We want to add a flapping-wing bird drone to the range: a small radio-controlled bird that really flies by beating its wings. It's for hobby flyers and science clubs who'll fly it in a sports hall or a park on a calm day. Plan on 20,000 a year. We make flying models. We have a toolroom, machining, printing, presses, wire and sheet work, moulding from thumbnail size up, film converting and a board line, plus the usual outside suppliers for castings, headed parts, springs, composites, motors and cells.

It has to stay under 400 mm span and 210 mm long to fit our carry case, and weigh no more than 12 g. Supply is 3.7 V to suit our chargers. Budget 1.5 W on average in flight and give me 0.13 h, just under 8 minutes, on a charge. The flyer gets throttle and left/right from our 2.4 GHz handset, out to 80 m in the open. Let go of the stick and it should fly straight again.

It must stand on a hard floor by itself and take off from there without the wings hitting the ground. People will want to trim it by hand between slow hall flying and faster outdoor flying, and that setting must not creep while the wings beat. The battery has to swap without tools, and nobody should be able to connect it backwards. It will fly into walls beak first, so the front end has to give. It should have a proper bird's head, and that mustn't wobble in time with the wings.

---

Distances are in mm. X runs aft from the wing roots, and heights count from the drive motor's axis.

**What the brief turns into**

- Average power of 1.5 W for 0.13 h takes 0.195 Wh. A 58 mAh cell at 3.7 V holds 0.215 Wh.
- I set the beat at 17.5 Hz with 5 mN m mean and 15 mN m peak at the crank. The air load in this is an estimate.
- If one link takes the whole peak at a 2.5 throw, it carries 15/2.5 = 6 N. On a 5.4 rocker that is 32 mN m at a wing root.
- The head and the fin must ring above 35 Hz, twice the beat.

**1. One motor for two wings**

A motor for each wing would need no crank between them. But a second drive motor adds 1.66 g, before its gears, to an 11 g bird that may weigh 12. One 6 x 15 coreless motor drives both.

It needs 37,800 rpm for 17.5 Hz through 36:1. There it gives 0.214 mN m, so the crank gets 0.214 x 36 x 0.7 = 5.4 mN m against 5. Load and efficiency are estimates, so this isn't proven until the beat is measured; a slow one needs a stronger motor. The chosen motor's winding loses 0.32² x 3.3 = 0.34 W, and an aluminium saddle under the can spreads this heat.

**2. A slim reducer in line with the motor**

Two spur stages of 9 and 54 teeth at module 0.15 would also give 36:1. Their layshaft stands 4.7 off the axis, and its wheel reaches 8.9 to one side. The last mesh puts 15/4.05 = 3.7 N on one tooth.

Two planetary stages of 6:1 share one ring of 45 teeth, module 0.12, in a barrel of about 8 diameter. Each output planet carries 15/(1.62 x 3) = 3.1 N, split between two meshes.

The output planets turn on 1.0 acetal pins. Where the 0.4 root fillet ends, plain bending is 3.1 x 0.85/0.098 = 27 MPa; with the fillet's notch effect I estimate 36. Planets are nylon; suns, carriers and ring are acetal.

**3. Wings that beat together**

With one crank pin for both links, the wings would stand up to 42 degrees apart. Two pins a quarter turn apart keep them within about 2 degrees. Links of 5.6 and rockers of 5.4 swing each wing from 14 degrees below level to 41 above.

The crankshaft is built up from four moulded pieces on three-flat seats, which fit one way only. It runs in the gearbox frame and the front plate, about 9 apart. A link's bar sees 6/(0.8 x 1.2) = 6 MPa.

**4. A light leading edge and a slack film**

The spar is a 0.6 carbon rod, 141 long. A 0.8 rod has 1.8 times the mass, and so 1.8 times the inertia torque, at every stroke. The spar turns in a sleeve on a curved shoulder, so that it can follow the film.

The skin is 0.02 polypropylene. Its belly has 70.0 of film over a chord of 65.5, which leaves 4.5 of slack.

**5. Steering with the wing film**

A rudder alone is simpler, but the fin has about a ninth of one wing's area. Instead a lever moves the rear inner corners of both films. At 25 degrees, one corner goes 2.4 aft and 5 inboard, which tightens its film; the other goes 4.3 forward and slackens. The fin rides on the same lever and helps.

A 4 x 8 coreless motor works through 54/9 x 58/10 = 34.8:1. It stalls at 0.097 mN m, so the lever gets 3.4 mN m before losses; I count on 2.0. The centring spring takes 0.5 mN m at the middle and 1.0 at full lock. The rest is for film pull and friction. Because the motor stalls against a spring, the lever needs no position sensor.

**6. Trim that stays put**

A plain friction pivot could creep as the wings shake it. The tail root therefore carries a tooth that sits in one of five notches, 6 degrees apart, from 31 to 55 degrees of tail angle. The acetal rim flexes to let it click. Forced past its end stops, the tail levers itself out of its snap seat.

**7. Standing and the head**

The centre of mass lies near x 27 and the two feet at x -4, so two legs alone would let the bird sit back. A wire skid touches down at x 72. Each leg has a springing coil.

The feet stand 72 under the axis, so that the wing tips should clear the floor at full beat; at 45 the tips would strike it. Legs this long would sag about 8 in 0.4 wire, so they and the skid are of 0.5, and the legs sag an estimated 3.5.

The head sits on two 0.45 spring wires, which give when it hits a wall. Its beak is a rounded cone of soft TPU, 5 long, glued into the nose bezel; without it the nose would be blunt.

Without the beak, the 0.55 g head would ring at an estimated 41 Hz. The beak adds 0.05 g, which swings up to 1.4 times as far, and that leaves 41/√(1 + 0.05/0.55 x 1.4²) = 38 Hz. The fin on its 0.5 wire rings at an estimated 39.

**8. Battery and wiring**

The pack slides in from the front on two rails, behind a thumb latch. Two ears stop a reversed pack before its pads reach the contacts. Pulling the pack is the off switch.

The board carries radio, inertial sensor and both motor drivers. Its aerial is 30 long, a quarter wave at 2.4 GHz. The leads run only between parts fixed to the airframe, so none crosses a moving joint.

**How each family is made**

- Gears, crank parts, frames, holder and head: injection moulded, with 0.7 degrees of draft on the deeper walls. Pieces under thumbnail size go to an outside micro-moulder. Rotating discs have a flat for the gate mark, and planets a recess.
- Gearbox frame, front plate, crank web and shoulders: PA6 with 30% glass.
- Hinge, link and steering pins: headed from stainless wire.
- Legs, skid, head wires, fin wire and centring spring: bent from stainless spring wire.
- Wing and tail films: laser-cut. Fin, covers and tabs: die-cut polyester.
- Heat sink and battery contacts: stamped.
- Spar sheaths and collars: cut from nylon tube. Main board and contact board: glass epoxy.
- Bought: motors, cell, carbon rods, tapes, screws.

**Order of assembly**

1. Pass the output carrier through the frame and press on the crank. Add right rocker, web, left rocker, cheek, front plate and hinge pins.
2. Stack the planets and first carrier in the open, then slide the barrel over them.
3. Add motor with sun, carbon rods, cradle, heat sink and spine.
4. Fit the notched arc in its bracket and glue the bracket on the spine. Press up the steering unit.
5. Fit the holder with board and legs; drive its screws and solder the leads. Add skid and covers.
6. Screw on the head, plug in the wings, button their tabs over the lever's balls, then add fin, tail and pack.

The tail unsnaps, the tabs unbutton, and screws release head and holder. The reducer is shut in by glued rods and is replaced whole.

**Check against the brief**

- Flies by beating its wings: not shown. Measure the lift against 0.108 N, the weight of 11 g, before release; if it is short, wings or motor must grow.
- Span under 400: met, 353 with level wings.
- Length under 210: met, 194 with the tail in its lowest notch.
- Mass up to 12 g: 11 g by design; to be weighed.
- 3.7 V: met, with one 3.7 V cell. 1.5 W average: to be tested in flight.
- 0.13 h: 0.215/1.5 = 0.143 h by calculation; to be tested.
- Throttle and left/right over 2.4 GHz: the board has the radio and a driver for each motor; the 80 m range is to be tested.
- Flies straight on release: the spring's 0.5 mN m beats an estimated 0.33 of friction, to within about 2 degrees; to be tested.
- Stands: to be tested. Takes off clear of the floor: open, as the 5 left rests on estimates; to be tested with filmed strokes, and if the tips touch, the legs must be longer. The wing tips swing to 40.4 below the axis, and at full beat the spar's own inertia bends its tip an estimated 23 lower, before lift eases it. The feet reach 72 and the legs sag by an estimated 3.5, so 72 - 3.5 - 40.4 - 23 = 5 is left. Feet at 45 would be 22 short.
- Trim holds: to be tested. The tooth's 0.1 preload falls to an estimated 0.06 as the nylon swells.
- Tool-free pack that cannot be reversed: met. A thumb frees the latch; a reversed pack's ears stop at x 15.5, its pads then end at x 14.2, and the contacts touch at x 15.9.
- Bird's head: met, a domed shell with two eyes and a short, soft, rounded beak. Front end gives: to be tested. Head clear of the beat: 38 Hz by estimate, only 9% over the 35 needed; to be tested, with shorter or thicker head wires if it rings lower.
- 20,000 a year: suits these processes.

Weak spots still open:

- Motor stall puts 0.75 x 36 x 0.7 = 19 mN m on the crank. The output pins reach acetal's fatigue limit at an estimated 18, so the reducer needs a life run and the current limit below.
- Both motors stalled draw 1.25 A; the cell's 20 C rating is 1.16 A. The firmware, which isn't in the model yet, must therefore hold the starting drive motor to 1.16 - 0.12 - 0.02 = 1.02 A, or 17 mN m at the crank, and cut it when the throttle has stayed open for 0.3 s and the inertial sensor has felt no beat in those 0.3 s; closing the throttle resets it. Limit and cut are to be tested.
- Full steering uses an estimated 4.3 of the film's 4.5 slack. Before release the film must be laid out at full lock over the whole beat, and cut with more slack if it pulls taut.

design.py (build123d, millimetres) builds the pieces and their assembly, and ends with product, the parts list, where each made piece names the folder of its shop programs. Its other words: bodies: what moves as one, the first standing still; joins: how the copies of a body hold; joints: a tree, each at 0 in the pose drawn; after: joints that move first; holds_by: the pair that keeps a setting, or hand, or load; flexible: thin and springy; stops: copies that meet at the end of a range; loops: pins that close a linkage; couples: gears, screws, belts and cables; followers: pushed along until they touch; springs: their two ends; order: each copy with the way it comes from, and how far; show: about six seconds of the product at work; set: formed after fitting; comes_out: pulls right out; along: threaded on before the wire is fixed; window: a spring in windows of both bodies; planet: wheels on a carrier; slings: cloth or cord fast to two bodies; bends: pressed aside as the other moves; limbs: a latch, tab or flap that bends as part of its piece; yearly: how many are made in a year; spec: the ratings, loads, sizes and flows of such a product; drives: what moves each axis; balances: it walks, flies, swims or balances; harnesses: wires and cables with their ends, holds and runs, cut to length; tolerances: datums, sizes and fits that matter, by piece. Part 1 of 3:

FILE: design.py
"""Flapping-wing bird drone. X runs aft from the wing roots, Y to the bird's right; heights count from the motor's axis."""
from math import acos, asin, atan2, cos, degrees, hypot, pi, radians, sin, tan

from build123d import *


AXIS_HEIGHT = 72  # motor axis over the floor, on which the two feet and the tail skid stand; the wing tips bend down to 63 at full beat
# Gears, pivots and their seats are micro-moulded, to 0.02 each way, and run in plastic-safe grease.
DRAFT = 0.7
WALL, THIN_WALL = 0.8, 0.65  # acetal and filled nylon; plain nylon
PRESS, LIGHT_PRESS, PLAY, GLUE_GAP = 0.04, 0.01, 0.06, 0.05  # on a diameter; a light press goes with a knurl, barbs or crush ribs
CRUSH, CRUSH_R = 0.09, 0.12  # what crush ribs give on a diameter, and their radius
KEY_PRESS, KEY_LEAD_IN = 0.05, 0.1  # of the keyed seats of the crankshaft
END_PLAY = 0.1
LEAD_IN = 0.15
GATE_ROOM = 0.5  # beside the gate mark of a piece that turns
GATE_RECESS = 0.15  # a gear's pin gate lies so far under its face

# Pins and screws
PIN_D = 0.8
HINGE_PIN_L, HINGE_HEAD_D, HINGE_HEAD_H = 10, 1.5, 0.45
LINK_PIN_D, LINK_HEAD_D, LINK_HEAD_H, PEEN_D, PEEN_H = 1.1, 1.5, 0.3, 1.2, 0.2  # a shoulder rivet
STEER_PIN_D, STEER_PIN_END = 1.2, 2.5  # journal, and the length of each end
KNURL_L = 2  # rolled on the tips of hinge and steering pins, and drawn smooth
SCREW_D, SCREW_L, SCREW_HEAD_D, SCREW_HEAD_H = 1, 3, 1.9, 0.83
FLANGE_D, FLANGE_H = 2.4, 0.25
PILOT_D, PILOT_DEPTH, SCREW_BOSS_D = 0.8, 2.95, 2.4

# Drive motor and heat sink
MOTOR_D, MOTOR_L, MOTOR_SHAFT_D, MOTOR_SHAFT_L = 6, 15, 0.8, 2.3  # the shaft is ordered to length
MOTOR_X = 14.5
BUSH_H, BUSH_GAP = 0.5, 0.4  # a motor's front bush, and the room between it and the pinion
SINK_X, SINK_T, SINK_WRAP = 20.2, 0.3, 56
SINK_SADDLE_W, SINK_SADDLE_L, SINK_EAR_W, SINK_EAR_L, SINK_CORNER = 6, 2.5, 2.6, 7.5, 0.5

# Reducer: two planetary stages of 6 to 1 in one ring
MODULE, SUN_TEETH, PLANET_TEETH, PLANETS = 0.12, 9, 18, 3
RING_TEETH = SUN_TEETH + 2 * PLANET_TEETH
STAGE_RATIO = 1 + RING_TEETH / SUN_TEETH
ORBIT_R = MODULE * (SUN_TEETH + PLANET_TEETH) / 2
PRESSURE_ANGLE, SHIFT, TOOTH_THINNING = 20, 0.3, 0.16  # shift and thinning in modules
PINION_ADDENDUM, ROOT_DEPTH = 0.8, 1.6  # in modules: blunt tips on the pinions, and 0.07 of tip clearance in the first stage
OUTPUT_ADDENDUM, OUTPUT_ROOT_DEPTH = 0.9, 1.25  # in modules: the output stage's shorter teeth leave its sun a thicker core and its planets a thicker rim
SUN_ROOT_FILLET, PLANET_ROOT_FILLET = 0.05, 0.08  # as large as the mating tips allow
FIRST_W, OUTPUT_W, PLANET_PIN_D, CARRIER_D, GEAR_GAP = 0.8, 2.4, 0.9, 4.8, 0.05
OUTPUT_PIN_D, OUTPUT_PIN_FILLET, OUTPUT_COUNTERSINK, RECESS_LEAD_IN = 1, 0.4, 0.25, 0.04  # the fillet lies in the planet's countersink or in its recess
OUTPUT_X = 6.85  # front face of the output carrier
FIRST_X = OUTPUT_X + WALL + OUTPUT_W + 2 * GEAR_GAP
BULKHEAD_X = FIRST_X + WALL + FIRST_W + 2 * GEAR_GAP
SUN_X = BULKHEAD_X + GEAR_GAP
SUN_HUB_D, SUN_HUB_L = 2.4, MOTOR_X - BUSH_H - BUSH_GAP - SUN_X
PLANET_RECESS_D, OUTPUT_RECESS_D = 1.5, 1.6
OUTPUT_D, KEY_FLAT = 2, 0.75
BARREL_D, BARREL_FRONT, BARREL_REAR = 7.7, 6.3, 16.5
BARREL_SEAMS, BARREL_STEP, BARREL_RIB_W = (10.5, 15), 0.1, 2
SPIGOT_D, SPIGOT_L = 6, 0.5
LUG_X, LUG_L, LUG_D, GLUE_HOLE_D = 14.2, 3, 2.5, 0.7
ROD_D, ROD_Y, ROD_X, ROD_L = 1, 4.5, 4, 23

# Crank and linkage
CRANK_R, THROW_ANGLE, LINK_L, ROCKER_L, ROCKER_ANGLE = 2.5, 90, 5.6, 5.4, 118
CRANK_PIN_D, CRANK_T, WEB_T, WEB_R, CHEEK_T, JOURNAL_D = 2, 1.8, 1.4, 1.1, 1.1, 1.5
LINK_T, LINK_W, ROCKER_T, ROCKER_BOSS_T = 0.8, 1.2, 1.2, 1.7
LINK_X = WEB_T / 2 + END_PLAY
ROCKER_X = LINK_X + LINK_T + END_PLAY
HUB_X, HUB_D = ROCKER_X + ROCKER_T, 2.6
HINGE_Y = 7.5
SOCKET_END, PLUG_W, PLUG_T, PLUG_L = 6.4, 2.2, 1.5, 4.5
PLUG_SLOT, PLUG_BARB_X, PLUG_BARB_H = (4.2, 0.4), 2.4, 0.15

# Gearbox frame and front plate
FRAME_X, FRAME_TIP_R = 5.3, 1.5
BEARING_D = 3.7
PLATE_X, PLATE_RIB_W, PLATE_RIB_H = -HUB_X - END_PLAY - WALL, 0.8, 0.4
STAY_Z, STAY_D, STAY_PEG_D = -5.5, 1.8, 1.1
WIRE_SCREW_X, WIRE_SCREW_Y, WIRE_SEAT_Z = 5, 4.1, 4
FRAME_FOOT_Z, FRAME_FOOT_W, FOOT_SCREW_X, FOOT_SCREW_Z = -6.6, 5.4, 5.1, -7.15

# Wings: places are (outboard of the hinge, aft)
SHOULDER_LINE = [(SOCKET_END, 0), (8.2, 0), (22, -8.4), (35, -7.9)]
SHOULDER_BENDS, SHOULDER_W, SHOULDER_LEDGE = (4, 14), 1.7, 0.9
SPAR_D, SPAR_L, SPAR_ROOT, SPAR_SWEEP = 0.6, 141, (26.5, -9.7), 2.2
SHEATH_D, SHEATH_L, SLEEVE_D, SLEEVE_L, COLLAR_D, COLLAR_L = 1.2, 10, 2.9, 6.8, 1.9, 1.5  # the sleeve has the least wall that fills
SLEEVE_BORE, SHEATH_BORE = SHEATH_D + 0.1, SPAR_D + 0.1
FILM_T, TRANSFER_T = 0.02, 0.025  # oriented polypropylene, corona-treated; the transfer tape under it
FILM_UNDER = SPAR_D / 2 + TRANSFER_T
HEM_FROM, HEM_TO = 12, 140  # along the spar
HEM_W, HEM_CLOSE, HEM_KNEE_R = 2, 30, 0.5  # behind the spar the hem rises at this angle and is stuck to the skin
FILM_EDGE = [(169, -3.5), (168, 1.5), (155, 9.5), (100, 37.5), (47, 62.5), (10, 76.5), (-2, 76.5), (-2, 69), (4.5, 50), (7, 27)]
BELLY_FROM, BELLY_TO, BELLY_SLOPE = 4, 69.5, 36  # 4.5 of slack, which the steering takes up; it hangs as one even belly
BELLY_R = (BELLY_TO - BELLY_FROM) / (4 * sin(radians(BELLY_SLOPE)))
FILM_CORNERS = [1, 3, 30, 300, 200, 15, 2, 5, 60, 60]
TAB_L, TAB_W, TAB_T, TAB_HOLE, TAB_OFFSET, FILM_HOLE = 8, 6, 0.1, 1.8, 1.5, 2.2
TAB_SLIT = (0.3, 3.8)  # lets the ball through

# Motor cradle and spine
CUP_X, CUP_D, LEAD_HOLE_D = 24.3, 7.3, 4.2
CUP_END = MOTOR_X + MOTOR_L + THIN_WALL
ROD_SOCKET_X, ROD_SOCKET_END = 23.6, 27.8
SPINE_Z, PEG_W, PEG_L = -1, 1.5, 5
SPINE_UNDER = SPINE_Z - PEG_W / 2
ARCH_X, ARCH_T, ARCH_FOOT_Y = 44.6, 1.1, 6.4
BACK_TOP, BACK_DRAFT, BACK_SCREW_X, BACK_BOSS_H, HOOD_END = 1.9, 3, 31.7, 1.8, 33.4
BACK_LEDGE_W, BACK_LEDGE_H = 0.35, 1.1
CUP_PAD_X, CUP_PAD_W = 26.8, 3.4
BACK_PLAN = [(CUP_X, 2.1), (34, 2.1), (ARCH_X, 1.7)]  # x, half width
BACK_RIDGE = [(CUP_X, BACK_TOP), (35, BACK_TOP), (ARCH_X, 0.6)]  # x, z
ARCH_OUTSIDE = [(7.2, -3), (3.6, 0.5)]  # y, z
ARCH_INSIDE = [(4.95, -2.6), (4.3, SPINE_UNDER)]
TRUSS_W, TRUSS_H = 0.9, 1.3
TRUSS_BOW = [(ARCH_X, 3.3), (49, 3.9), (54.2, 0.5)]
TAIL_BOSS_D = 3

# Steering unit
STEER_MOTOR_D, STEER_MOTOR_L, STEER_SHAFT_D, STEER_SHAFT_L = 4, 8, 0.6, 2.7  # the shaft is ordered to length
FIRST_MODULE, PINION_TEETH, WHEEL_TEETH = 0.15, 9, 54
SECOND_MODULE, WHEEL_PINION_TEETH, SECTOR_TEETH = 0.25, 10, 58
WHEEL_X = 55
STEER_MOTOR_X = WHEEL_X + FIRST_MODULE * (PINION_TEETH + WHEEL_TEETH) / 2
PIVOT_X = WHEEL_X + SECOND_MODULE * (WHEEL_PINION_TEETH + SECTOR_TEETH) / 2
BRACKET_X = WHEEL_X + TAIL_BOSS_D / 2
BRACKET_W = 3
BRACKET_UNDER = SPINE_Z - BRACKET_W / 2
STEER_RANGE, SECTOR_HALF = 25, 37
GEAR_T, WHEEL_Z, LEVER_Z, BASE_TOP = 0.9, -3.6, -4.8, -6.9
STEER_JOURNAL_L = SPINE_UNDER - LEVER_Z + END_PLAY
STEER_SEATS = [(WHEEL_X, SPINE_UNDER - STEER_JOURNAL_L), (PIVOT_X, BRACKET_UNDER - STEER_JOURNAL_L)]  # x, z of the pins' lower shoulders
WHEEL_RIM_R, WHEEL_HUB_D, WHEEL_THRUST_D, SPOKES = 3.1, 2.6, 1.9, 4
PINION_HUB_D, PINION_W = 2.2, 1.1
STEER_MOTOR_Z, STEER_SOCKET_L, BASE_UNDER = BASE_TOP - THIN_WALL, 3, -8.9
CROSSBAR_X, CROSSBAR_W, CROSSBAR_T = 10, 1.3, 0.9
BALL_Y, BALL_Z, BALL_D, NECK_D, BALL_SEAT_D, BALL_SEAT_Z = 8, 1.7, 2, 1.1, 2.6, -0.25
LEVER_ARM_W, LEVER_RIB_W, LEVER_HUB_D = 1.7, 0.9, 2.9
STOP_R, STOP_D = 3, 1.2
KNOB_X, KNOB_D, KNOB_H = 18, 2, 2.6
KNOB_CHEEK_H = 1.3
SPRING_WIRE, SPRING_TURNS, SPRING_PITCH, SPRING_LEG, SPRING_PRELOAD = 0.25, 3.5, 0.27, 11.5, 25
SPRING_POST_X, SPRING_POST_W, ARBOR_D = 4.5, 2.2, 2
SPRING_R = (SPRING_POST_W + SPRING_WIRE) / 2
SPRING_Z = BASE_TOP + SPRING_WIRE / 2

# Tail and fin
TAIL_X, TAIL_Z, TAIL_ANGLE = 58.5, 2.9, 43
TAIL_AXLE_D, SEAT_THROAT, SEAT_ANGLE, HEEL_X, CHIN_X, HEEL_R = 1.3, 1.2, 150, -3.4, 3.4, 0.5
SEAT_RELIEF, JAW_BACK = (1.3, -25, 0.7), [(3.6, -0.2), (1.9, 1), (0.4, 1.4)]  # a slot (length, angle, width) lets the seat's upper jaw spring
ARC_R, ARC_W, ARC_T, ARC_FROM, ARC_TO = 7, 1, 0.9, -11, 70
NOTCHES, NOTCH_STEP, NOTCH_DEPTH, DETENT_PRELOAD = 5, 6, 0.31, 0.1  # the preload outlasts the nylon root's swelling
NOTCH_CRESTS = (0.12, 0.17, 0.25)  # lower toward the foot, where the rim is stiffer, so that all clicks take one torque
NOTCH_FLANKS = (-60, 27)  # the lower flank is the flatter: going down, the tooth draws the rim against itself
TAIL_RANGE = NOTCH_STEP * (NOTCHES // 2)
ARC_ROOT = (1.9, 1.1)
ARC_FOOT_L, ARC_FOOT_H, ARC_FLANGE_W, ARC_FLANGE_T, DECK_H = 5.4, 1.1, 1.7, 0.5, 0.9
DECK_Z = SPINE_Z + BRACKET_W / 2 + DECK_H
FORK_W, FORK_H, FORK_END = 2.5, 1.8, 7.3
TAIL_HUB, TAIL_ARM_L, TAIL_ARM_D, TAIL_ARM_TIP_D, TAIL_FAN = 10, 6.5, 1.75, 1.55, 34
TAIL_ROD_D, TAIL_ROD_FROM, SIDE_ROD_L, MID_ROD_L = 0.5, 2.5, 94, 111
TAIL_FILM_X, TAIL_FILM_LAP, TAIL_FILM_HEM, TAIL_FILM_T = 17.5, 1.2, 2.3, 0.023
TAPE_W, TAPE_T, TAPE_FROM, TAPE_L = 3.4, 0.04, 12, 82
FIN_WIRE_D, FIN_WIRE_L, FIN_RISE, FIN_T = 0.5, 76, 27, 0.05  # the fin rings at over twice the beat, and swings clear of the tail in its lowest notch
FIN_NECK_X, FIN_NECK_R, FIN_WAIST, FIN_HEAD_X, FIN_HEAD_R = 22, 2.5, (46, 5.5), 74, 12

# Battery holder, covers and main board
HOLDER_FRONT, HOLDER_REAR, HOLDER_Y, HOLDER_NOSE_Y = 3.3, 46, 7.7, 4
FLOOR_Z = -8
FLOOR_TOP = FLOOR_Z + THIN_WALL
LOW_WALL_Z, BAY_WALL_Z, BAY_X, BAY_END = -6, -4.6, 28, 43.2
LEG_X, LEG_Y, LEG_BOSS_D, LEG_BOSS_Z = 8.2, 5.6, 2, -4.3
LEG_FORK_L, LEG_FORK_H = 1.1, 1.3
HOOKS_X, HOOK_L, HOOK_Y, HOOK_WINDOW, HOOK_RAMP = (18, 27, 36), 5, 6.2, 0.9, (1, 0.35)
RAIL_X, RAIL_END = HOOKS_X[0] - HOOK_L / 2, HOOKS_X[-1] + HOOK_L / 2
SLIDE_GAP = 0.2
CATCH_X, LATCH_W, LATCH_ROOT_W, BARB_L, BARB_H = 7.2, 3.2, 11, 2, 0.45
THUMB_X, THUMB_L, THUMB_SLOPE, LATCH_RANGE = 1, 7.5, 35, 12  # the latch ends in a thumb tab, clear of the front plate
FLOOR_WINDOWS = [(CATCH_X, 10, 4), (13, 21, 8), (24, 40, 8)]  # from, to, width
BOARD_X, BOARD_Z, BOARD_L, BOARD_W, BOARD_T, BOARD_CORNER = 32, -6.2, 22, 12, 0.4, 1
BOARD_RIBS_X = (31.5, 41)
COVER_T, COVER_W, COVER_SLOPE, COVER_Y = 0.2, 5.6, 26, 7.5
COVER_NOTCH_X, COVER_NOTCH_W, COVER_NOTCH_DEPTH, COVER_STEP = 37.5, 2.6, 3.4, (2.6, 1.5)
AERIAL_Y, AERIAL_KNEE, AERIAL_TIP = 5, (34.5, 8, 11), (34.7, 14, 21)
DRIVE_PADS, STEER_PADS, LEAD_PITCH = (0, 0), (9.9, 3.3), 1.4  # on the board
LEAD_LIFT = 0.6  # a pair of leads over what it is glued to

# Battery pack and contacts
PACK_FRONT, PACK_L, PACK_W, PACK_H = 14.5, 25, 12.1, 5.5
PACK_X, PACK_TOP = PACK_FRONT + PACK_L / 2, FLOOR_Z - SLIDE_GAP
RIM_H, RIM_W, RIM_L = 1, 13.8, 26.2
LID_L, LID_W, PACK_PAD_X, PACK_PAD = 24.6, 11.8, -10.2, (3.2, 2.6)
CELL_L, CELL_W, CELL_T = 21, 10, 3.8
CELL_TAB_X, CELL_TAB_Y, CELL_TAB_W, CELL_TAB_T = 10.3, 2.5, 1.6, 0.1
CONTACT_X, CONTACT_Y, CONTACT_W, CONTACT_T = 23, 1.8, 1.8, 0.12
CONTACT_FOOT, CONTACT_SLOPE, CONTACT_BEND_R, CONTACT_TIP, CONTACT_PRELOAD = 2.6, 30, 0.5, 2.4, 7
CONTACT_LEG_W, CONTACT_LEG_L, CONTACT_LEG_X, CONTACT_LEG_R, CONTACT_HOLE = 0.5, 0.7, 0.4, 0.25, 0.8  # soldered through the board

# Head and legs
HEAD_X, HEAD_Z, HEAD_PITCH, HEAD_R, HEAD_L = -12.3, 15.5, 10, 8.4, 11
RIB_ANGLE, RIB_W, RIB_H = 40, 1.1, 0.9
STUB_R, STUB_D, STUB_L, STUB_DEPTH = HEAD_R + 0.7, 1.6, 2, 3
BEZEL_W, BEZEL_H = 8.6, 4.8
BEAK_D, BEAK_L, BEAK_TIP_R, BEAK_FOOT_D, BEAK_FOOT_H = 4.4, 5, 1, 3, 0.3
VISOR_W, VISOR_H = 12.4, 3.4
EYE_D, EYE_H, EYE_Z, EYE_PEG_D = 5, 1.4, 2.7, 2
EYE_SEAT = HEAD_R + 0.1
HEAD_WIRE_D, HEAD_WIRE_HEEL, HEAD_WIRE_NECK, WIRE_EYE_R, WIRE_EYE_WRAP, WIRE_BEND_R = 0.45, 12, 4, 0.8, 250, 0.9  # the head rings at over twice the beat
HEAD_KNEE_X, HEAD_KNEE_Z = 10.5, 9
LEG_D, LEG_TOP, LEG_COIL_Y, LEG_COIL_R, LEG_SPLAY, LEG_COIL_PITCH = 0.5, -3.2, 13, 2.2, 68, 0.52
SHIN_L, LEG_FOOT, LEG_TOE = 58, (-13, 7), (-2.5, 1.2, 1.5)
SKID_X, SKID_FOOT_X, SKID_TOE = 44.5, 72, (3, 0, 0.8)

FROM_BASE = (Align.CENTER, Align.CENTER, Align.MIN)
FROM_TOP = (Align.CENTER, Align.CENTER, Align.MAX)
FROM_LEFT = (Align.MIN, Align.CENTER)
SIDES = (-1, 1)


def polar(radius, angle):
    return (radius * cos(radians(angle)), radius * sin(radians(angle)))


def both_sides(half):
    """An outline that is symmetric about X, from its upper half."""
    return [(x, -y) for x, y in half] + [(x, y) for x, y in reversed(half) if y]


def level(z):
    return Plane.XY.offset(z)


def span(x0, x1, width, y=0):
    """A rectangle from x0 to x1."""
    with BuildSketch(mode=Mode.PRIVATE) as shape:
        with Locations((x0, y)):
            Rectangle(x1 - x0, width, align=FROM_LEFT)
    return shape.sketch


def lobe(a, ra, b, rb):
    """Two circles and the tangents between them."""
    way = degrees(atan2(b[1] - a[1], b[0] - a[0]))
    lean = degrees(acos((ra - rb) / hypot(b[0] - a[0], b[1] - a[1])))
    with BuildSketch(mode=Mode.PRIVATE) as shape:
        with BuildLine():
            near = CenterArc(a, ra, way + lean, 360 - 2 * lean)
            far = CenterArc(b, rb, way - lean, 2 * lean)
            Line(near @ 1, far @ 0)
            Line(far @ 1, near @ 0)
        make_face()
    return shape.sketch


def sector(inner, outer, start, end):
    with BuildSketch(mode=Mode.PRIVATE) as shape:
        with BuildLine():
            rim = CenterArc((0, 0), outer, start, end - start)
            Polyline(rim @ 1, (0, 0), rim @ 0)
        make_face()
        if inner:
            Circle(inner, mode=Mode.SUBTRACT)
    return shape.sketch


def flatted(diameter, flat, turn=0):
    """A round with one flat, which lies toward the angle turn."""
    with BuildSketch(mode=Mode.PRIVATE) as shape:
        Circle(diameter / 2)
        add(span(flat, diameter, diameter), rotation=turn, mode=Mode.SUBTRACT)
    return shape.sketch


def keyed(diameter, turn=0, press=0):
    """A round with three flats, which fits one way only; the middle flat lies toward the angle turn."""
    with BuildSketch(mode=Mode.PRIVATE) as shape:
        Circle((diameter - press) / 2)
        for angle in -90, 0, 90:
            add(span(KEY_FLAT - press / 2, diameter, diameter), rotation=turn + angle, mode=Mode.SUBTRACT)
    return shape.sketch


def ribbed(diameter):
    """A hole for a light press with three crush ribs."""
    with BuildSketch(mode=Mode.PRIVATE) as shape:
        Circle((diameter - LIGHT_PRESS) / 2)
        with PolarLocations((diameter - CRUSH) / 2 + CRUSH_R, 3, 60):
            Circle(CRUSH_R, mode=Mode.SUBTRACT)
    return shape.sketch


def gear(module, teeth, shift, turn=0, thinning=TOOTH_THINNING, addendum=1, dedendum=1.25, root_fillet=0):
    """Spur gear outline with a tooth at the angle turn; each flank is an arc through three points of the involute."""
    pitch_r = module * teeth / 2
    base_r = pitch_r * cos(radians(PRESSURE_ANGLE))
    tip_r, root_r = pitch_r + module * (addendum + shift), pitch_r - module * (dedendum - shift)
    foot_r = max(base_r, root_r)

    def involute(r):
        angle = acos(min(1, base_r / r))
        return tan(angle) - angle

    def flank(r, tooth, side):
        half = (pi / 2 + 2 * shift * tan(radians(PRESSURE_ANGLE)) - thinning) / teeth + involute(pitch_r) - involute(r)
        return polar(r, turn + 360 * tooth / teeth + side * degrees(half))

    edges = []
    for k in range(teeth):
        for side in SIDES:
            edges.append(Edge.make_three_point_arc(*[flank(r, k, side) for r in (foot_r, (foot_r + tip_r) / 2, tip_r)]))
            if foot_r > root_r:
                edges.append(Edge.make_line(flank(root_r, k, side), flank(foot_r, k, side)))
        edges.append(Edge.make_line(flank(tip_r, k, -1), flank(tip_r, k, 1)))
        edges.append(Edge.make_line(flank(root_r, k, 1), flank(root_r, k + 1, -1)))
    face = Face(Wire(edges))
    if root_fillet:
        face = face.fillet_2d(root_fillet, face.vertices().sort_by_distance((0, 0, 0))[:2 * teeth])
    return face if face.normal_at().Z > 0 else -face


def pinion_teeth(module, teeth, width, turn=0, dedendum=ROOT_DEPTH, root_fillet=0):
    """Teeth under Z = 0, chamfered at their free end so that they slide into mesh."""
    tip_r = module * (teeth / 2 + PINION_ADDENDUM + SHIFT)
    with BuildPart(mode=Mode.PRIVATE) as pinion:
        extrude(gear(module, teeth, SHIFT, turn, addendum=PINION_ADDENDUM, dedendum=dedendum, root_fillet=root_fillet), amount=-width)
        Cone(tip_r - module, tip_r - module + width, width, align=FROM_TOP, mode=Mode.INTERSECT)
    return pinion.part


def coil(plane, radius, angle, pitch):
    """A coil that leaves the plane's origin along its X, bends toward its Y and climbs along its Z."""
    halves, rest = divmod(round(angle), 180)
    ends = [Vector(0, 2 * radius * (k % 2), pitch * angle / 360 * k / halves) for k in range(halves + 1)]
    if rest:
        ends.append(ends[-1] + Vector(radius * sin(radians(rest)), radius * (1 - cos(radians(rest)))) * (-1) ** halves)
    ends = [plane.from_local_coords(end) for end in ends]
    return [Edge.make_tangent_arc(a, plane.x_dir * (-1) ** k, b) for k, (a, b) in enumerate(zip(ends, ends[1:]))]


def wire_form(path, diameter):
    with BuildPart() as wire:
        with BuildSketch(Plane(path[0] @ 0, z_dir=path[0] % 0)):
            Circle(diameter / 2)
        sweep(path=Wire(path))
    return wire.part


def bent_line(*corners):
    """Straights and bends of a wire, in order."""
    corners, edges = [Vector(c) for c in corners], []
    start = corners[0]
    for corner, after in zip(corners[1:], corners[2:]):
        into, out = (corner - start).normalized(), (after - corner).normalized()
        setback = WIRE_BEND_R * tan(radians(into.get_angle(out)) / 2)
        edges += [Edge.make_line(start, corner - into * setback), Edge.make_tangent_arc(corner - into * setback, into, corner + out * setback)]
        start = corner + out * setback
    return edges + [Edge.make_line(start, corners[-1])]


def tube(diameter, length, bore=0):
    with BuildPart() as piece:
        Cylinder(diameter / 2, length, align=FROM_BASE)
        if bore:
            Hole(bore / 2)
    return piece.part


def bore(diameter, z0, z1):
    """A hole from z0 to z1 with a lead-in at each mouth."""
    r = diameter / 2
    with BuildPart(mode=Mode.PRIVATE) as hole:
        with BuildSketch(Plane.XZ):
            Polygon((0, z0), (r + LEAD_IN / 2, z0), (r, z0 + LEAD_IN), (r, z1 - LEAD_IN), (r + LEAD_IN / 2, z1), (0, z1), align=None)
        revolve(axis=Axis.Z)
    return hole.part


# The linkage as it stands, seen from behind: places are (y, z) on the right side
CRANK_ANGLE = 90 - THROW_ANGLE / 2
CRANK_PIN = polar(CRANK_R, CRANK_ANGLE)
PIN_TO_HINGE = hypot(HINGE_Y - CRANK_PIN[0], CRANK_PIN[1])
ROCKER_LEAN = degrees(atan2(CRANK_PIN[1], CRANK_PIN[0] - HINGE_Y) - acos((ROCKER_L**2 + PIN_TO_HINGE**2 - LINK_L**2) / (2 * ROCKER_L * PIN_TO_HINGE)))
ROCKER_PIN = (HINGE_Y + polar(ROCKER_L, ROCKER_LEAN)[0], polar(ROCKER_L, ROCKER_LEAN)[1])
LINK_LEAN = degrees(atan2(ROCKER_PIN[1] - CRANK_PIN[1], ROCKER_PIN[0] - CRANK_PIN[0]))
WING_ANGLE = ROCKER_LEAN - ROCKER_ANGLE


# ---- Bought parts

def motor_can(diameter, length, shaft):
    with BuildPart() as can:
        Cylinder(diameter / 2, length, align=FROM_TOP)
        fillet(can.edges().group_by(Axis.Z)[-1], 0.3)
        Cylinder(shaft + 0.3, BUSH_H, align=FROM_BASE)  # front bush
        with Locations((0, 0, -length)):
            Cylinder(diameter / 2 - 0.4, 0.4, mode=Mode.SUBTRACT)  # brush cap inside the rolled rim
        with Locations((0, 0, BUSH_H)):
            Hole((shaft + PLAY) / 2, length - 1.5)
    return can.part


def motor_shaft(diameter, length, can_length):
    with BuildPart() as shaft:
        with Locations((0, 0, length)):
            Cylinder(diameter / 2, length + can_length - 2.1, align=FROM_TOP)
        chamfer(shaft.edges().group_by(Axis.Z)[-1], 0.1)
    return shaft.part


def make_drive_motor():
    return motor_can(MOTOR_D, MOTOR_L, MOTOR_SHAFT_D)


def make_drive_rotor():
    return motor_shaft(MOTOR_SHAFT_D, MOTOR_SHAFT_L, MOTOR_L)


def make_steering_motor():
    return motor_can(STEER_MOTOR_D, STEER_MOTOR_L, STEER_SHAFT_D)


def make_steering_rotor():
    return motor_shaft(STEER_SHAFT_D, STEER_SHAFT_L, STEER_MOTOR_L)


def make_screw():
    with BuildPart() as screw:
        Cylinder(SCREW_HEAD_D / 2, SCREW_HEAD_H, align=FROM_BASE)
        fillet(screw.edges().group_by(Axis.Z)[-1], 0.4)
        Cylinder(SCREW_D / 2, SCREW_L - 0.8, align=FROM_TOP)
        with Locations((0, 0, -SCREW_L)):
            Cone(0.1, SCREW_D / 2, 0.8, align=FROM_BASE)
        with BuildSketch(level(SCREW_HEAD_H)):  # cross recess
            Rectangle(1, 0.25)
            Rectangle(0.25, 1)
        extrude(amount=-0.45, mode=Mode.SUBTRACT)
    return screw.part


def make_flange_screw():
    with BuildPart() as screw:
        add(make_screw())
        Cylinder(FLANGE_D / 2, FLANGE_H, align=FROM_BASE)
    return screw.part


def make_spine_rod():
    return tube(ROD_D, ROD_L)


def make_spar():
    return tube(SPAR_D, SPAR_L)


def make_tail_side_rod():
    return tube(TAIL_ROD_D, SIDE_ROD_L)


def make_tail_middle_rod():
    return tube(TAIL_ROD_D, MID_ROD_L)


def make_rod_tape():
    """Laid over a tail rod and pressed down on the film at both sides. Z runs along the rod."""
    r = TAIL_ROD_D / 2
    with BuildPart() as tape:
        with BuildSketch():
            add(span(-TAPE_W / 2, TAPE_W / 2, TAPE_T, r - TAPE_T / 2))
            for grow, mode in (TAPE_T, Mode.ADD), (0, Mode.SUBTRACT):
                add(sector(0, r + grow, 180, 360), mode=mode)
                add(span(-r - grow, r + grow, r, r / 2), mode=mode)
        extrude(amount=TAPE_L)
    return tape.part


def make_cell():
    tab_top = PACK_H - THIN_WALL - BOARD_T
    with BuildPart() as cell:
        Box(CELL_L, CELL_W, CELL_T, align=FROM_BASE)
        fillet(cell.edges().filter_by(Axis.X), 0.9)
        with Locations(*[(CELL_TAB_X, side * CELL_TAB_Y, tab_top) for side in SIDES]):  # nickel tabs, folded under the contact board
            Box(CELL_TAB_W, CELL_TAB_W, CELL_TAB_T, align=FROM_TOP)
            with Locations(((CELL_TAB_T - CELL_TAB_W) / 2, 0)):
                Box(CELL_TAB_T, CELL_TAB_W, tab_top - CELL_T, align=FROM_TOP)
    return cell.part


# ---- Flapping drive

def make_hinge_pin():
    with BuildPart() as pin:
        Cylinder(HINGE_HEAD_D / 2, HINGE_HEAD_H, align=FROM_BASE)
        fillet(pin.edges().group_by(Axis.Z)[-1], HINGE_HEAD_H / 2)
        Cylinder(PIN_D / 2, HINGE_PIN_L, align=FROM_TOP)
        chamfer(pin.edges().group_by(Axis.Z)[0], LEAD_IN)
    return pin.part


LINK_JOURNAL_L = LINK_T + 2 * END_PLAY


def link_rivet(shank):
    """Its shoulder bears on Z = 0."""
    with BuildPart(mode=Mode.PRIVATE) as rivet:
        with Locations((0, 0, LINK_JOURNAL_L)):
            Cylinder(LINK_HEAD_D / 2, LINK_HEAD_H, align=FROM_BASE)
        fillet(rivet.edges().group_by(Axis.Z)[-1], LINK_HEAD_H / 2)
        Cylinder(LINK_PIN_D / 2, LINK_JOURNAL_L, align=FROM_BASE)
        Cylinder(PIN_D / 2, shank, align=FROM_TOP)
    return rivet.part


def make_link_pin():
    """As set: its tail is peened into the rocker's countersink."""
    with BuildPart() as pin:
        add(link_rivet(ROCKER_BOSS_T))
        with Locations((0, 0, -ROCKER_BOSS_T)):
            Cone(PEEN_D / 2, PIN_D / 2, PEEN_H, align=FROM_BASE)
    return pin.part


def make_gearbox_frame():
    """Z is the crank's axis and points aft, as in all pieces of the flapping drive."""
    post_x, nose_x = HUB_X + END_PLAY, ROCKER_X + CRANK_T + END_PLAY
    block_x, block_y = 2 * WIRE_SCREW_X - BARREL_FRONT, ROD_Y + LUG_D / 2
    with BuildPart() as frame:
        with BuildSketch(level(FRAME_X)):
            Circle(BARREL_D / 2)
            for side in SIDES:
                add(lobe((0, -0.6), 2.6, (side * HINGE_Y, 0), FRAME_TIP_R))
            add(span(-FRAME_FOOT_W / 2, FRAME_FOOT_W / 2, -FRAME_FOOT_Z, FRAME_FOOT_Z / 2))
        extrude(amount=BARREL_FRONT - FRAME_X)
        with Locations((0, FRAME_FOOT_Z, FOOT_SCREW_X)):  # boss for the battery holder's screw
            Box(SCREW_BOSS_D, PILOT_DEPTH + THIN_WALL, SCREW_BOSS_D, align=(Align.CENTER, Align.MIN, Align.CENTER))
        with BuildSketch(level(block_x)) as blocks:  # seats of the spine rods and the head wires
            add(span(WIRE_SCREW_Y - SCREW_BOSS_D / 2, block_y, WIRE_SEAT_Z + LUG_D / 2, (WIRE_SEAT_Z - LUG_D / 2) / 2))
            fillet(blocks.vertices(), 0.3)
            mirror(about=Plane.YZ)
        extrude(amount=BARREL_FRONT - block_x)
        with Locations((0, 0, FRAME_X)):
            Cylinder(BEARING_D / 2, FRAME_X - nose_x, align=FROM_TOP)
            with GridLocations(2 * HINGE_Y, 0, 2, 1):
                Cylinder(HUB_D / 2, FRAME_X - post_x, align=FROM_TOP)
        with Locations((0, 0, BARREL_FRONT)):
            Cylinder(SPIGOT_D / 2, SPIGOT_L, align=FROM_BASE)
        chamfer(frame.edges().group_by(Axis.Z)[-1], LEAD_IN / 2)
        with BuildSketch(level(FRAME_X)):  # stay for the front plate
            with Locations((0, STAY_Z)):
                Circle(STAY_D / 2)
        extrude(amount=-FRAME_X - post_x, taper=DRAFT)
        with Locations((0, STAY_Z, -post_x)):
            Cylinder(STAY_PEG_D / 2, WALL + LEAD_IN, align=FROM_TOP)
        chamfer(frame.edges().group_by(Axis.Z)[0], LEAD_IN)
        add(bore(OUTPUT_D + 1.5 * PLAY, nose_x, BARREL_FRONT + SPIGOT_L), mode=Mode.SUBTRACT)
        for y, hole in (HINGE_Y, bore(PIN_D - LIGHT_PRESS, post_x, BARREL_FRONT)), (ROD_Y, bore(ROD_D + GLUE_GAP, block_x, BARREL_FRONT)):
            with GridLocations(2 * y, 0, 2, 1):
                add(hole, mode=Mode.SUBTRACT)
        with BuildSketch(Plane.XZ.offset(-WIRE_SEAT_Z)):
            with Locations(*[(side * WIRE_SCREW_Y, WIRE_SCREW_X) for side in SIDES]):
                Circle(PILOT_D / 2)
        extrude(amount=PILOT_DEPTH, mode=Mode.SUBTRACT)
        with Locations(Plane((0, FRAME_FOOT_Z, FOOT_SCREW_X), z_dir=(0, 1, 0))):
            Cylinder(PILOT_D / 2, PILOT_DEPTH, align=FROM_BASE, mode=Mode.SUBTRACT)
    return frame.part


def make_front_plate():
    """Carries the front ends of the hinge pins and of the crankshaft."""
    with BuildPart() as plate:
        with BuildSketch():
            for side in SIDES:
                add(lobe((side * HINGE_Y, 0), 1, (0, STAY_Z), 0.9))
                add(lobe((side * HINGE_Y, 0), 0.9, (0, -0.8), 1.1))
            with Locations((0, STAY_Z)):
                Circle(HUB_D / 2 + 0.1)
                Circle((STAY_PEG_D + GLUE_GAP) / 2, mode=Mode.SUBTRACT)
        extrude(amount=WALL)
        with BuildSketch(level(-PLATE_RIB_H)):  # three eyes, and a rib between them
            Circle(JOURNAL_D / 2 + WALL)
            with GridLocations(2 * HINGE_Y, 0, 2, 1):
                Circle(HUB_D / 2 + 0.1)
            for side in SIDES:
                add(lobe((side * HINGE_Y, 0), PLATE_RIB_W / 2, (side, -0.5), PLATE_RIB_W / 2))
        extrude(amount=PLATE_RIB_H + WALL)
        for y, diameter in (-HINGE_Y, PIN_D), (0, JOURNAL_D + 1.5 * PLAY), (HINGE_Y, PIN_D):
            add(Pos(y, 0) * bore(diameter, -PLATE_RIB_H, WALL), mode=Mode.SUBTRACT)
    return plate.part


def make_ring_gear():
    tooth_gaps = gear(MODULE, RING_TEETH, -SHIFT, 180 / RING_TEETH, -TOOTH_THINNING, addendum=ROOT_DEPTH, dedendum=0.65)
    rod_hole = bore(ROD_D + GLUE_GAP, LUG_X - LUG_L / 2, LUG_X + LUG_L / 2)
    mouth_r, teeth_x = (SPIGOT_D - PRESS) / 2, OUTPUT_X + WALL - 3 * LEAD_IN
    with BuildPart() as barrel:
        for band, end in enumerate((BARREL_FRONT, BARREL_SEAMS[0], BARREL_REAR)):
            with BuildSketch(level(BARREL_SEAMS[1])):
                Circle(BARREL_D / 2 + band * BARREL_STEP)
            extrude(amount=end - BARREL_SEAMS[1], taper=DRAFT)
        with BuildSketch(level(BARREL_SEAMS[1])):  # rib along the top
            add(span(-BARREL_RIB_W / 2, BARREL_RIB_W / 2, WALL, BARREL_D / 2 - 1.5 * BARREL_STEP))
        extrude(amount=BARREL_FRONT - BARREL_SEAMS[1], taper=DRAFT)
        with Locations(*[(side * ROD_Y, 0, LUG_X) for side in SIDES]):
            Hole((ROD_D + GLUE_GAP) / 2 + LEAD_IN)  # the bands clear the rods
            Cylinder(LUG_D / 2, LUG_L)
            Cylinder(GLUE_HOLE_D / 2, LUG_D / 2, rotation=(-90, 0, 0), align=FROM_BASE, mode=Mode.SUBTRACT)
        with GridLocations(2 * ROD_Y, 0, 2, 1):
            add(rod_hole, mode=Mode.SUBTRACT)
        with BuildSketch(level(BARREL_FRONT)):
            add(tooth_gaps)
        extrude(amount=SUN_X - BARREL_FRONT, mode=Mode.SUBTRACT)
        with Locations((0, 0, teeth_x)):  # the teeth begin with a lead-in
            Cylinder(mouth_r, teeth_x - BARREL_FRONT, align=FROM_TOP, mode=Mode.SUBTRACT)
            Cone(mouth_r, mouth_r - 3 * LEAD_IN, 3 * LEAD_IN, align=FROM_BASE, mode=Mode.SUBTRACT)
        with Locations((0, 0, BARREL_REAR)):  # seat of the 6 mm motor can
            CounterBoreHole(SUN_HUB_D / 2 + GATE_ROOM, (MOTOR_D - PRESS) / 2, BARREL_REAR - MOTOR_X)
        chamfer(barrel.edges().group_by(Axis.Z)[-1].sort_by(SortBy.RADIUS)[0], LEAD_IN)
    return barrel.part


def motor_pinion(teeth, hub_d, hub_l, shaft_d, shaft_l):
    """Teeth under Z = 0; above, a hub whose blind bore stops on the motor's shaft, clear of the bush."""
    with BuildPart() as pinion:
        add(teeth)
        Cylinder(hub_d / 2, hub_l, align=FROM_BASE)
        extrude(level(hub_l) * ribbed(shaft_d), amount=BUSH_H + BUSH_GAP - shaft_l, mode=Mode.SUBTRACT)
        with Locations((0, 0, hub_l)):
            Cone((shaft_d - LEAD_IN) / 2, (shaft_d + LEAD_IN) / 2, 2 * LEAD_IN, align=FROM_TOP, mode=Mode.SUBTRACT)
    return pinion.part


def make_sun_pinion():
    return motor_pinion(pinion_teeth(MODULE, SUN_TEETH, FIRST_W + GEAR_GAP, root_fillet=SUN_ROOT_FILLET), SUN_HUB_D, SUN_HUB_L, MOTOR_SHAFT_D, MOTOR_SHAFT_L)


def planet_wheel(width, pin_d, recess_d, **tooth):
    """It runs either way round."""
    with BuildPart() as planet:
        extrude(gear(MODULE, PLANET_TEETH, -SHIFT, 180 / PLANET_TEETH, root_fillet=PLANET_ROOT_FILLET, **tooth), amount=width)
        with Locations((0, 0, width)):
            Cone(recess_d / 2, (recess_d + GATE_RECESS) / 2, GATE_RECESS, align=FROM_TOP, mode=Mode.SUBTRACT)
        add(bore(pin_d + PLAY, 0, width), mode=Mode.SUBTRACT)
    return planet.part


def make_planet():
    return planet_wheel(FIRST_W, PLANET_PIN_D, PLANET_RECESS_D, dedendum=ROOT_DEPTH)


def make_output_planet():
    r = (OUTPUT_PIN_D + PLAY) / 2
    with BuildPart() as planet:
        add(planet_wheel(OUTPUT_W, OUTPUT_PIN_D, OUTPUT_RECESS_D, addendum=OUTPUT_ADDENDUM, dedendum=OUTPUT_ROOT_DEPTH))
        Cone(r + OUTPUT_COUNTERSINK, r, OUTPUT_COUNTERSINK, align=FROM_BASE, mode=Mode.SUBTRACT)
        with Locations((0, 0, OUTPUT_W - GATE_RECESS)):
            Cone(r, r + RECESS_LEAD_IN, LEAD_IN, align=FROM_TOP, mode=Mode.SUBTRACT)
    return planet.part


def carrier_outline():
    return flatted(CARRIER_D, CARRIER_D / 2 - GATE_ROOM, 180)


def carrier_disc(planet_width, pin_d):
    with BuildPart(mode=Mode.PRIVATE) as disc:
        extrude(carrier_outline(), amount=WALL)
        with PolarLocations(ORBIT_R, PLANETS):
            Cylinder(pin_d / 2, WALL + planet_width, align=FROM_BASE)
        chamfer(disc.edges().group_by(Axis.Z)[-1], LEAD_IN)
    return disc.part


def make_first_carrier():
    with BuildPart() as carrier:
        add(carrier_disc(FIRST_W, PLANET_PIN_D))
        add(pinion_teeth(MODULE, SUN_TEETH, OUTPUT_W + GEAR_GAP, dedendum=OUTPUT_ROOT_DEPTH, root_fillet=SUN_ROOT_FILLET))
    return carrier.part


def make_output_carrier():
    with BuildPart() as carrier:
        add(carrier_disc(OUTPUT_W, OUTPUT_PIN_D))
        Cylinder(CARRIER_D / 2 + OUTPUT_PIN_FILLET, WALL, align=FROM_BASE)
        fillet(carrier.edges().filter_by(GeomType.CIRCLE).filter_by_position(Axis.Z, WALL / 2, WALL + GEAR_GAP).group_by(SortBy.RADIUS)[0], OUTPUT_PIN_FILLET)
        extrude(carrier_outline(), amount=WALL + OUTPUT_W, mode=Mode.INTERSECT)  # the pins' fillets run out at the rim
        Cylinder(OUTPUT_D / 2, OUTPUT_X - ROCKER_X - CRANK_T, align=FROM_TOP)
        extrude(keyed(OUTPUT_D, CRANK_ANGLE), amount=ROCKER_X - OUTPUT_X)
        chamfer(carrier.edges().group_by(Axis.Z)[0], KEY_LEAD_IN)
    return carrier.part


def make_crank():
    with BuildPart() as crank:
        with BuildSketch():
            add(lobe((0, 0), OUTPUT_D / 2 + WALL, (CRANK_R, 0), CRANK_PIN_D / 2 + WALL))
            add(keyed(OUTPUT_D, 0, KEY_PRESS), mode=Mode.SUBTRACT)
            add(Pos(CRANK_R, 0) * keyed(CRANK_PIN_D, 180, KEY_PRESS), mode=Mode.SUBTRACT)
        extrude(amount=CRANK_T)
    return crank.part


def make_crank_web():
    """Two throws a quarter turn apart keep the wings in step."""
    with BuildPart() as web:
        extrude(lobe((CRANK_R, 0), WEB_R, polar(CRANK_R, THROW_ANGLE), WEB_R), amount=WEB_T / 2, both=True)
        for angle, side, seat in (0, 1, CRANK_T - END_PLAY), (THROW_ANGLE, -1, CHEEK_T):
            with Locations(polar(CRANK_R, angle)):
                Cylinder(CRANK_PIN_D / 2, ROCKER_X, align=FROM_BASE if side > 0 else FROM_TOP)
            extrude(Pos(polar(CRANK_R, angle)) * keyed(CRANK_PIN_D, angle + 180), amount=side * (ROCKER_X + seat))
        for end in 0, -1:
            chamfer(web.edges().group_by(Axis.Z)[end], KEY_LEAD_IN)
    return web.part


def make_crank_cheek():
    """Ends the crankshaft in a journal that runs in the front plate."""
    with BuildPart() as cheek:
        with BuildSketch():
            add(lobe((0, 0), HUB_D / 2, (CRANK_R, 0), CRANK_PIN_D / 2 + WALL))
            add(Pos(CRANK_R, 0) * keyed(CRANK_PIN_D, 180, KEY_PRESS), mode=Mode.SUBTRACT)
        extrude(amount=-CHEEK_T)
        Cylinder(HUB_D / 2 - 0.1, ROCKER_T, align=FROM_TOP)  # thrust face
        Cylinder(JOURNAL_D / 2, PLATE_RIB_H - PLATE_X - ROCKER_X, align=FROM_TOP)
        chamfer(cheek.edges().group_by(Axis.Z)[0], LEAD_IN)
    return cheek.part


def make_link():
    with BuildPart() as link:
        with BuildSketch():
            add(span(0, LINK_L, LINK_W))
            for x, pin in (0, CRANK_PIN_D), (LINK_L, LINK_PIN_D):
                with Locations((x, 0)):
                    Circle(pin / 2 + WALL)
                    Circle((pin + PLAY) / 2, mode=Mode.SUBTRACT)
        extrude(amount=LINK_T)
    return link.part


def make_wing_base():
    """X points along the wing. The left one is the same piece, turned round."""
    tip, floor = polar(ROCKER_L, ROCKER_ANGLE), SOCKET_END - PLUG_L - 2 * END_PLAY
    with BuildPart() as base:
        with BuildSketch():
            Circle(HUB_D / 2)
        extrude(amount=HUB_X, both=True, taper=DRAFT)
        with BuildSketch() as socket:
            add(span(0, SOCKET_END, PLUG_T + 2 * THIN_WALL))
            fillet(socket.vertices(), 0.3)
        extrude(amount=PLUG_W / 2 + THIN_WALL, both=True, taper=DRAFT)
        with BuildSketch(level(ROCKER_X)):
            add(lobe((0, 0), HUB_D / 2 - 0.1, tip, PIN_D / 2 + THIN_WALL))
        extrude(amount=ROCKER_T)
        with Locations((*tip, ROCKER_X + ROCKER_BOSS_T)):  # seat of the link's rivet
            Cylinder(PIN_D / 2 + THIN_WALL, ROCKER_BOSS_T - ROCKER_T, align=FROM_TOP)
            CounterSinkHole((PIN_D - LIGHT_PRESS) / 2, PEEN_D / 2, ROCKER_BOSS_T, 90)
        add(bore(PIN_D + PLAY, -HUB_X, HUB_X), mode=Mode.SUBTRACT)
        with BuildSketch(Plane.YZ.offset(SOCKET_END)):
            Rectangle(PLUG_T - LIGHT_PRESS, PLUG_W - LIGHT_PRESS)
        extrude(amount=floor - SOCKET_END, mode=Mode.SUBTRACT)
        extrude(span(floor, PLUG_BARB_X + 0.35, PLUG_T - LIGHT_PRESS), amount=HUB_X, both=True, mode=Mode.SUBTRACT)  # windows for the plug's barbs
    return base.part


def make_heat_sink():
    """Z is the motor's axis."""
    r, start = MOTOR_D / 2, -90 - SINK_WRAP / 2
    with BuildPart() as sink:
        extrude(sector(r, r + SINK_T, start, start + SINK_WRAP), amount=SINK_SADDLE_W / 2, both=True)
        with BuildSketch(Plane(polar(r, start + SINK_WRAP), x_dir=polar(1, SINK_WRAP / 2), z_dir=polar(1, start + SINK_WRAP))) as ear:
            add(span(0, SINK_SADDLE_L, SINK_SADDLE_W))
            add(span(0, SINK_EAR_L, SINK_EAR_W))
            fillet(ear.vertices().filter_by(lambda v: v.X > 1), SINK_CORNER)
        mirror(extrude(amount=SINK_T), about=Plane.YZ)
    return sink.part


# ---- Wings

def shoulder_band(ahead, behind):
    """The strip that reaches so far ahead of and behind the shoulder's centre line."""
    with BuildSketch(mode=Mode.PRIVATE) as band:
        with BuildLine():
            front = FilletPolyline(*shoulder_side(-ahead), radius=(SHOULDER_BENDS[0] - ahead, SHOULDER_BENDS[1] + ahead))
            rear = FilletPolyline(*shoulder_side(behind), radius=(SHOULDER_BENDS[0] + behind, SHOULDER_BENDS[1] - behind))
            Line(front @ 0, rear @ 0)
            Line(front @ 1, rear @ 1)
        make_face()
    return band.sketch


def shoulder_side(aft):
    """Corners of a line parallel to the shoulder's centre line."""
    ways = [degrees(atan2(b[1] - a[1], b[0] - a[0])) for a, b in zip(SHOULDER_LINE, SHOULDER_LINE[1:])]
    return [Vector(p) + Vector(polar(aft / cos(radians(b - a) / 2), (a + b) / 2 + 90)) for p, a, b in zip(SHOULDER_LINE, ways[:1] + ways, ways + ways[-1:])]


SPAR_PLANE = Plane(SPAR_ROOT, x_dir=polar(1, SPAR_SWEEP + 90), z_dir=polar(1, SPAR_SWEEP))  # X aft, Y up, Z along the spar


def make_shoulder():
    nose, half = SOCKET_END - PLUG_L, PLUG_W / 2
    with BuildPart() as shoulder:
        extrude(shoulder_band(SHOULDER_W / 2, SHOULDER_W / 2), amount=PLUG_T / 2, both=True)
        rims = shoulder.edges().group_by(Axis.Z)
        fillet((rims[0] + rims[-1]).filter_by(lambda e: abs(e.length - SHOULDER_W) > 0.01), 0.3)
        extrude(shoulder_band(0, SHOULDER_W / 2 + SHOULDER_LEDGE), amount=SPAR_D / 2, both=True)  # the film is taped to this ledge
        with BuildSketch():  # plug: two prongs whose barbs have a ramp each way
            Polygon(*both_sides([(nose, half - END_PLAY), (PLUG_BARB_X, half + PLUG_BARB_H), (PLUG_BARB_X + 0.25, half), (SOCKET_END, half)]), align=None)
            with Locations((nose, 0)):
                SlotOverall(2 * PLUG_SLOT[0], PLUG_SLOT[1], mode=Mode.SUBTRACT)
        extrude(amount=PLUG_T / 2, both=True)
        chamfer(shoulder.edges().group_by(Axis.X)[0].filter_by(Axis.Y), LEAD_IN)
        with Locations(SPAR_PLANE.offset(SHEATH_L / 2)):  # the sleeve, in which the spar's sheath turns
            Cylinder(SLEEVE_D / 2, SLEEVE_L)
            Cylinder(SLEEVE_BORE / 2, SLEEVE_L, mode=Mode.SUBTRACT)
        for side in SIDES:  # room for the collars
            with BuildSketch(SPAR_PLANE.offset((SHEATH_L + side * SLEEVE_L) / 2)):
                Rectangle(COLLAR_D + 4 * END_PLAY, 2 * PLUG_T)
            extrude(amount=side * 2 * (COLLAR_L + END_PLAY), mode=Mode.SUBTRACT)
    return shoulder.part

def make_sheath():
    return tube(SHEATH_D, SHEATH_L, SHEATH_BORE)


def make_collar():
    return tube(COLLAR_D, COLLAR_L, SLEEVE_BORE)


def on_spar(along, aft=0):
    point = SPAR_PLANE.from_local_coords((aft, 0, along))
    return (point.X, point.Y)


def rounded(corners):
    """A face from corners (x, y, radius)."""
    with BuildSketch(mode=Mode.PRIVATE) as shape:
        Polygon(*[c[:2] for c in corners], align=None)
        for x, y, radius in corners:
            if radius:
                fillet(shape.vertices().sort_by_distance((x, y, 0))[0], radius)
    return shape.sketch


def film_corners():
    """The flat of the left wing, from the outer end of its hem round to the inner end."""
    aft = SHOULDER_W / 2 + END_PLAY
    root, heel, knee, end = shoulder_side(aft)
    return [(*on_spar(HEM_TO), 0), *[(*p, r) for p, r in zip(FILM_EDGE, FILM_CORNERS)], (FILM_EDGE[-1][0] - 0.2, root.Y, 0),
            (heel.X, heel.Y, SHOULDER_BENDS[0] + aft), (knee.X, knee.Y, SHOULDER_BENDS[1] - aft), (end.X + 2, end.Y + END_PLAY, 1), (*on_spar(HEM_FROM), 0)]


BALL_ON_WING = ((BALL_Y - HINGE_Y) / cos(radians(WING_ANGLE)), PIVOT_X + CROSSBAR_X)


def belly_line(lift):
    """The film's section (aft, up), so far above its middle."""
    z = FILM_UNDER + FILM_T / 2 + lift
    with BuildLine(mode=Mode.PRIVATE) as section:
        edge = Line((2 * SPAR_ROOT[1], z), (BELLY_FROM, z))
        for radius, turns in (BELLY_R + lift, -1), (BELLY_R - lift, 2), (BELLY_R + lift, -1):
            edge = JernArc(edge @ 1, edge % 1, radius, turns * BELLY_SLOPE)
        Line(edge @ 1, (BELLY_TO + 2 * TAB_W, z))
    return section.wire()


HEM_R = FILM_UNDER + FILM_T / 2
HEM_RISE = (HEM_R * (1 + cos(radians(HEM_CLOSE))) - HEM_KNEE_R * (1 - cos(radians(HEM_CLOSE))) - FILM_T - TRANSFER_T) / sin(radians(HEM_CLOSE))
HEM_END = (HEM_R + HEM_KNEE_R) * sin(radians(HEM_CLOSE)) + HEM_RISE * cos(radians(HEM_CLOSE)) + HEM_W


def film_hem():
    """Folded round the spar, and closed on the tape under the skin."""
    with BuildPart(mode=Mode.PRIVATE) as hem:
        with BuildSketch(SPAR_PLANE.offset(HEM_FROM)):
            with BuildLine():
                for out in -FILM_T / 2, FILM_T / 2:
                    wrap = CenterArc((0, 0), HEM_R + out, 90, 180 + HEM_CLOSE)
                    rise = PolarLine(wrap @ 1, HEM_RISE, HEM_CLOSE)
                    knee = JernArc(rise @ 1, rise % 1, HEM_KNEE_R - out, -HEM_CLOSE)
                    PolarLine(knee @ 1, HEM_W, 0)
                PolarLine((0, FILM_UNDER), FILM_T, 90)
                PolarLine((HEM_END, SPAR_D / 2), FILM_T, -90)
            make_face()
        extrude(amount=HEM_TO - HEM_FROM)
    return hem.part


def make_spar_tape():
    """Lines the hem: it sticks to the spar, and holds the hem shut. Z runs along the spar."""
    with BuildPart() as tape:
        with BuildSketch():
            add(sector(SPAR_D / 2, FILM_UNDER, 90, 270 + HEM_CLOSE))
            add(span(0, HEM_END, TRANSFER_T, FILM_UNDER - TRANSFER_T / 2))
        extrude(amount=(HEM_TO - HEM_FROM) / 2, both=True)
    return tape.part


def make_shoulder_tape():
    with BuildPart() as tape:
        extrude(shoulder_band(-SHOULDER_W / 2 - END_PLAY, SHOULDER_W / 2 + SHOULDER_LEDGE), amount=TRANSFER_T / 2, both=True)
    return tape.part


def make_tab_tape():
    with BuildPart() as tape:
        with BuildSketch():
            add(rounded(tab_corners()))
            Circle(FILM_HOLE / 2, mode=Mode.SUBTRACT)
        extrude(amount=TRANSFER_T / 2, both=True)
    return tape.part


def make_left_wing_film():
    with BuildPart() as film:
        with BuildSketch(Plane.YZ.offset(-TAB_L)):
            with BuildLine():
                under, top = [belly_line(side * FILM_T / 2) for side in SIDES]
                add([under, top])
                for end in 0, 1:
                    Line(under @ end, top @ end)
            make_face()
        extrude(amount=FILM_EDGE[0][0] + 2 * TAB_L)
        with BuildSketch():
            add(rounded(film_corners()))
            with Locations(BALL_ON_WING):
                Circle(FILM_HOLE / 2, mode=Mode.SUBTRACT)
        extrude(amount=BELLY_R, both=True, mode=Mode.INTERSECT)
        add(film_hem())
    return film.part


def make_right_wing_film():
    with BuildPart() as film:
        mirror(make_left_wing_film(), about=Plane.XY)
    return film.part


def box_corners(length, width, radius, x=0):
    return [(x + a * length / 2, b * width / 2, radius) for a, b in ((-1, -1), (1, -1), (1, 1), (-1, 1))]


def tab_corners():
    return box_corners(TAB_L, TAB_W, 1, TAB_OFFSET)


def make_corner_tab():
    with BuildPart() as tab:
        with BuildSketch():
            add(rounded(tab_corners()))
            Circle(TAB_HOLE / 2, mode=Mode.SUBTRACT)
            Rectangle(*TAB_SLIT, mode=Mode.SUBTRACT)
        extrude(amount=TAB_T / 2, both=True)
    return tab.part


# ---- Motor cradle and spine

def back_body(grow, start, end):
    """The spine's back from x = start to end, grown by so much."""
    with BuildPart(mode=Mode.PRIVATE) as back:
        with BuildSketch(level(SPINE_UNDER)):
            Polygon(*both_sides([(x, y + grow) for x, y in BACK_PLAN]), align=None)
            add(span(start, end, 2 * CUP_D), mode=Mode.INTERSECT)
        extrude(amount=MOTOR_D, taper=BACK_DRAFT)
        with BuildSketch(Plane.XZ):
            Polygon((CUP_X, SPINE_UNDER), (ARCH_X, SPINE_UNDER), *[(x, z + grow) for x, z in reversed(BACK_RIDGE)], align=None)
        extrude(amount=CUP_D, both=True, mode=Mode.INTERSECT)
    return back.part


def make_motor_cradle():
    with BuildPart() as cradle:
        add(back_body(THIN_WALL, CUP_END - THIN_WALL / 2, HOOD_END))  # hood over the spine's front end
        add(back_body(0, CUP_X, ARCH_X), mode=Mode.SUBTRACT)
        with Locations((BACK_SCREW_X, 0, BACK_TOP)):
            Hole(SCREW_D / 2 + 0.1)
        with BuildSketch(Plane.YZ.offset(CUP_X)):
            Circle(CUP_D / 2)
        extrude(amount=CUP_END - CUP_X)
        extrude(span(CUP_PAD_X, CUP_END, CUP_PAD_W), amount=CUP_D / 2 + 0.1)
        with BuildSketch(Plane.YZ.offset(ROD_SOCKET_X)):
            with GridLocations(2 * ROD_Y, 0, 2, 1):
                Circle(LUG_D / 2)
        extrude(amount=ROD_SOCKET_END - ROD_SOCKET_X)
        with BuildSketch(Plane.YZ.offset(ROD_SOCKET_X)):
            with GridLocations(2 * ROD_Y, 0, 2, 1):
                Circle((ROD_D + GLUE_GAP) / 2)
        extrude(amount=ROD_X + ROD_L + END_PLAY - ROD_SOCKET_X, mode=Mode.SUBTRACT)
        with Locations(*[((ROD_SOCKET_X + ROD_SOCKET_END) / 2, side * ROD_Y) for side in SIDES]):
            Cylinder(GLUE_HOLE_D / 2, LUG_D, align=FROM_BASE, mode=Mode.SUBTRACT)
        with Locations(Plane((CUP_X, 0, 0), z_dir=(-1, 0, 0))):  # seat of the 6 mm motor can
            CounterBoreHole(LEAD_HOLE_D / 2, (MOTOR_D + PLAY) / 2, MOTOR_X + MOTOR_L - CUP_X, CUP_END - CUP_X)
    return cradle.part


def arch_outline(half, foot_y):
    right = [(foot_y, FLOOR_TOP), *half]
    return right + [(-y, z) for y, z in reversed(right)]


ARCH_OPENING = arch_outline(ARCH_INSIDE, ARCH_FOOT_Y - SCREW_BOSS_D / 2 - 0.1)
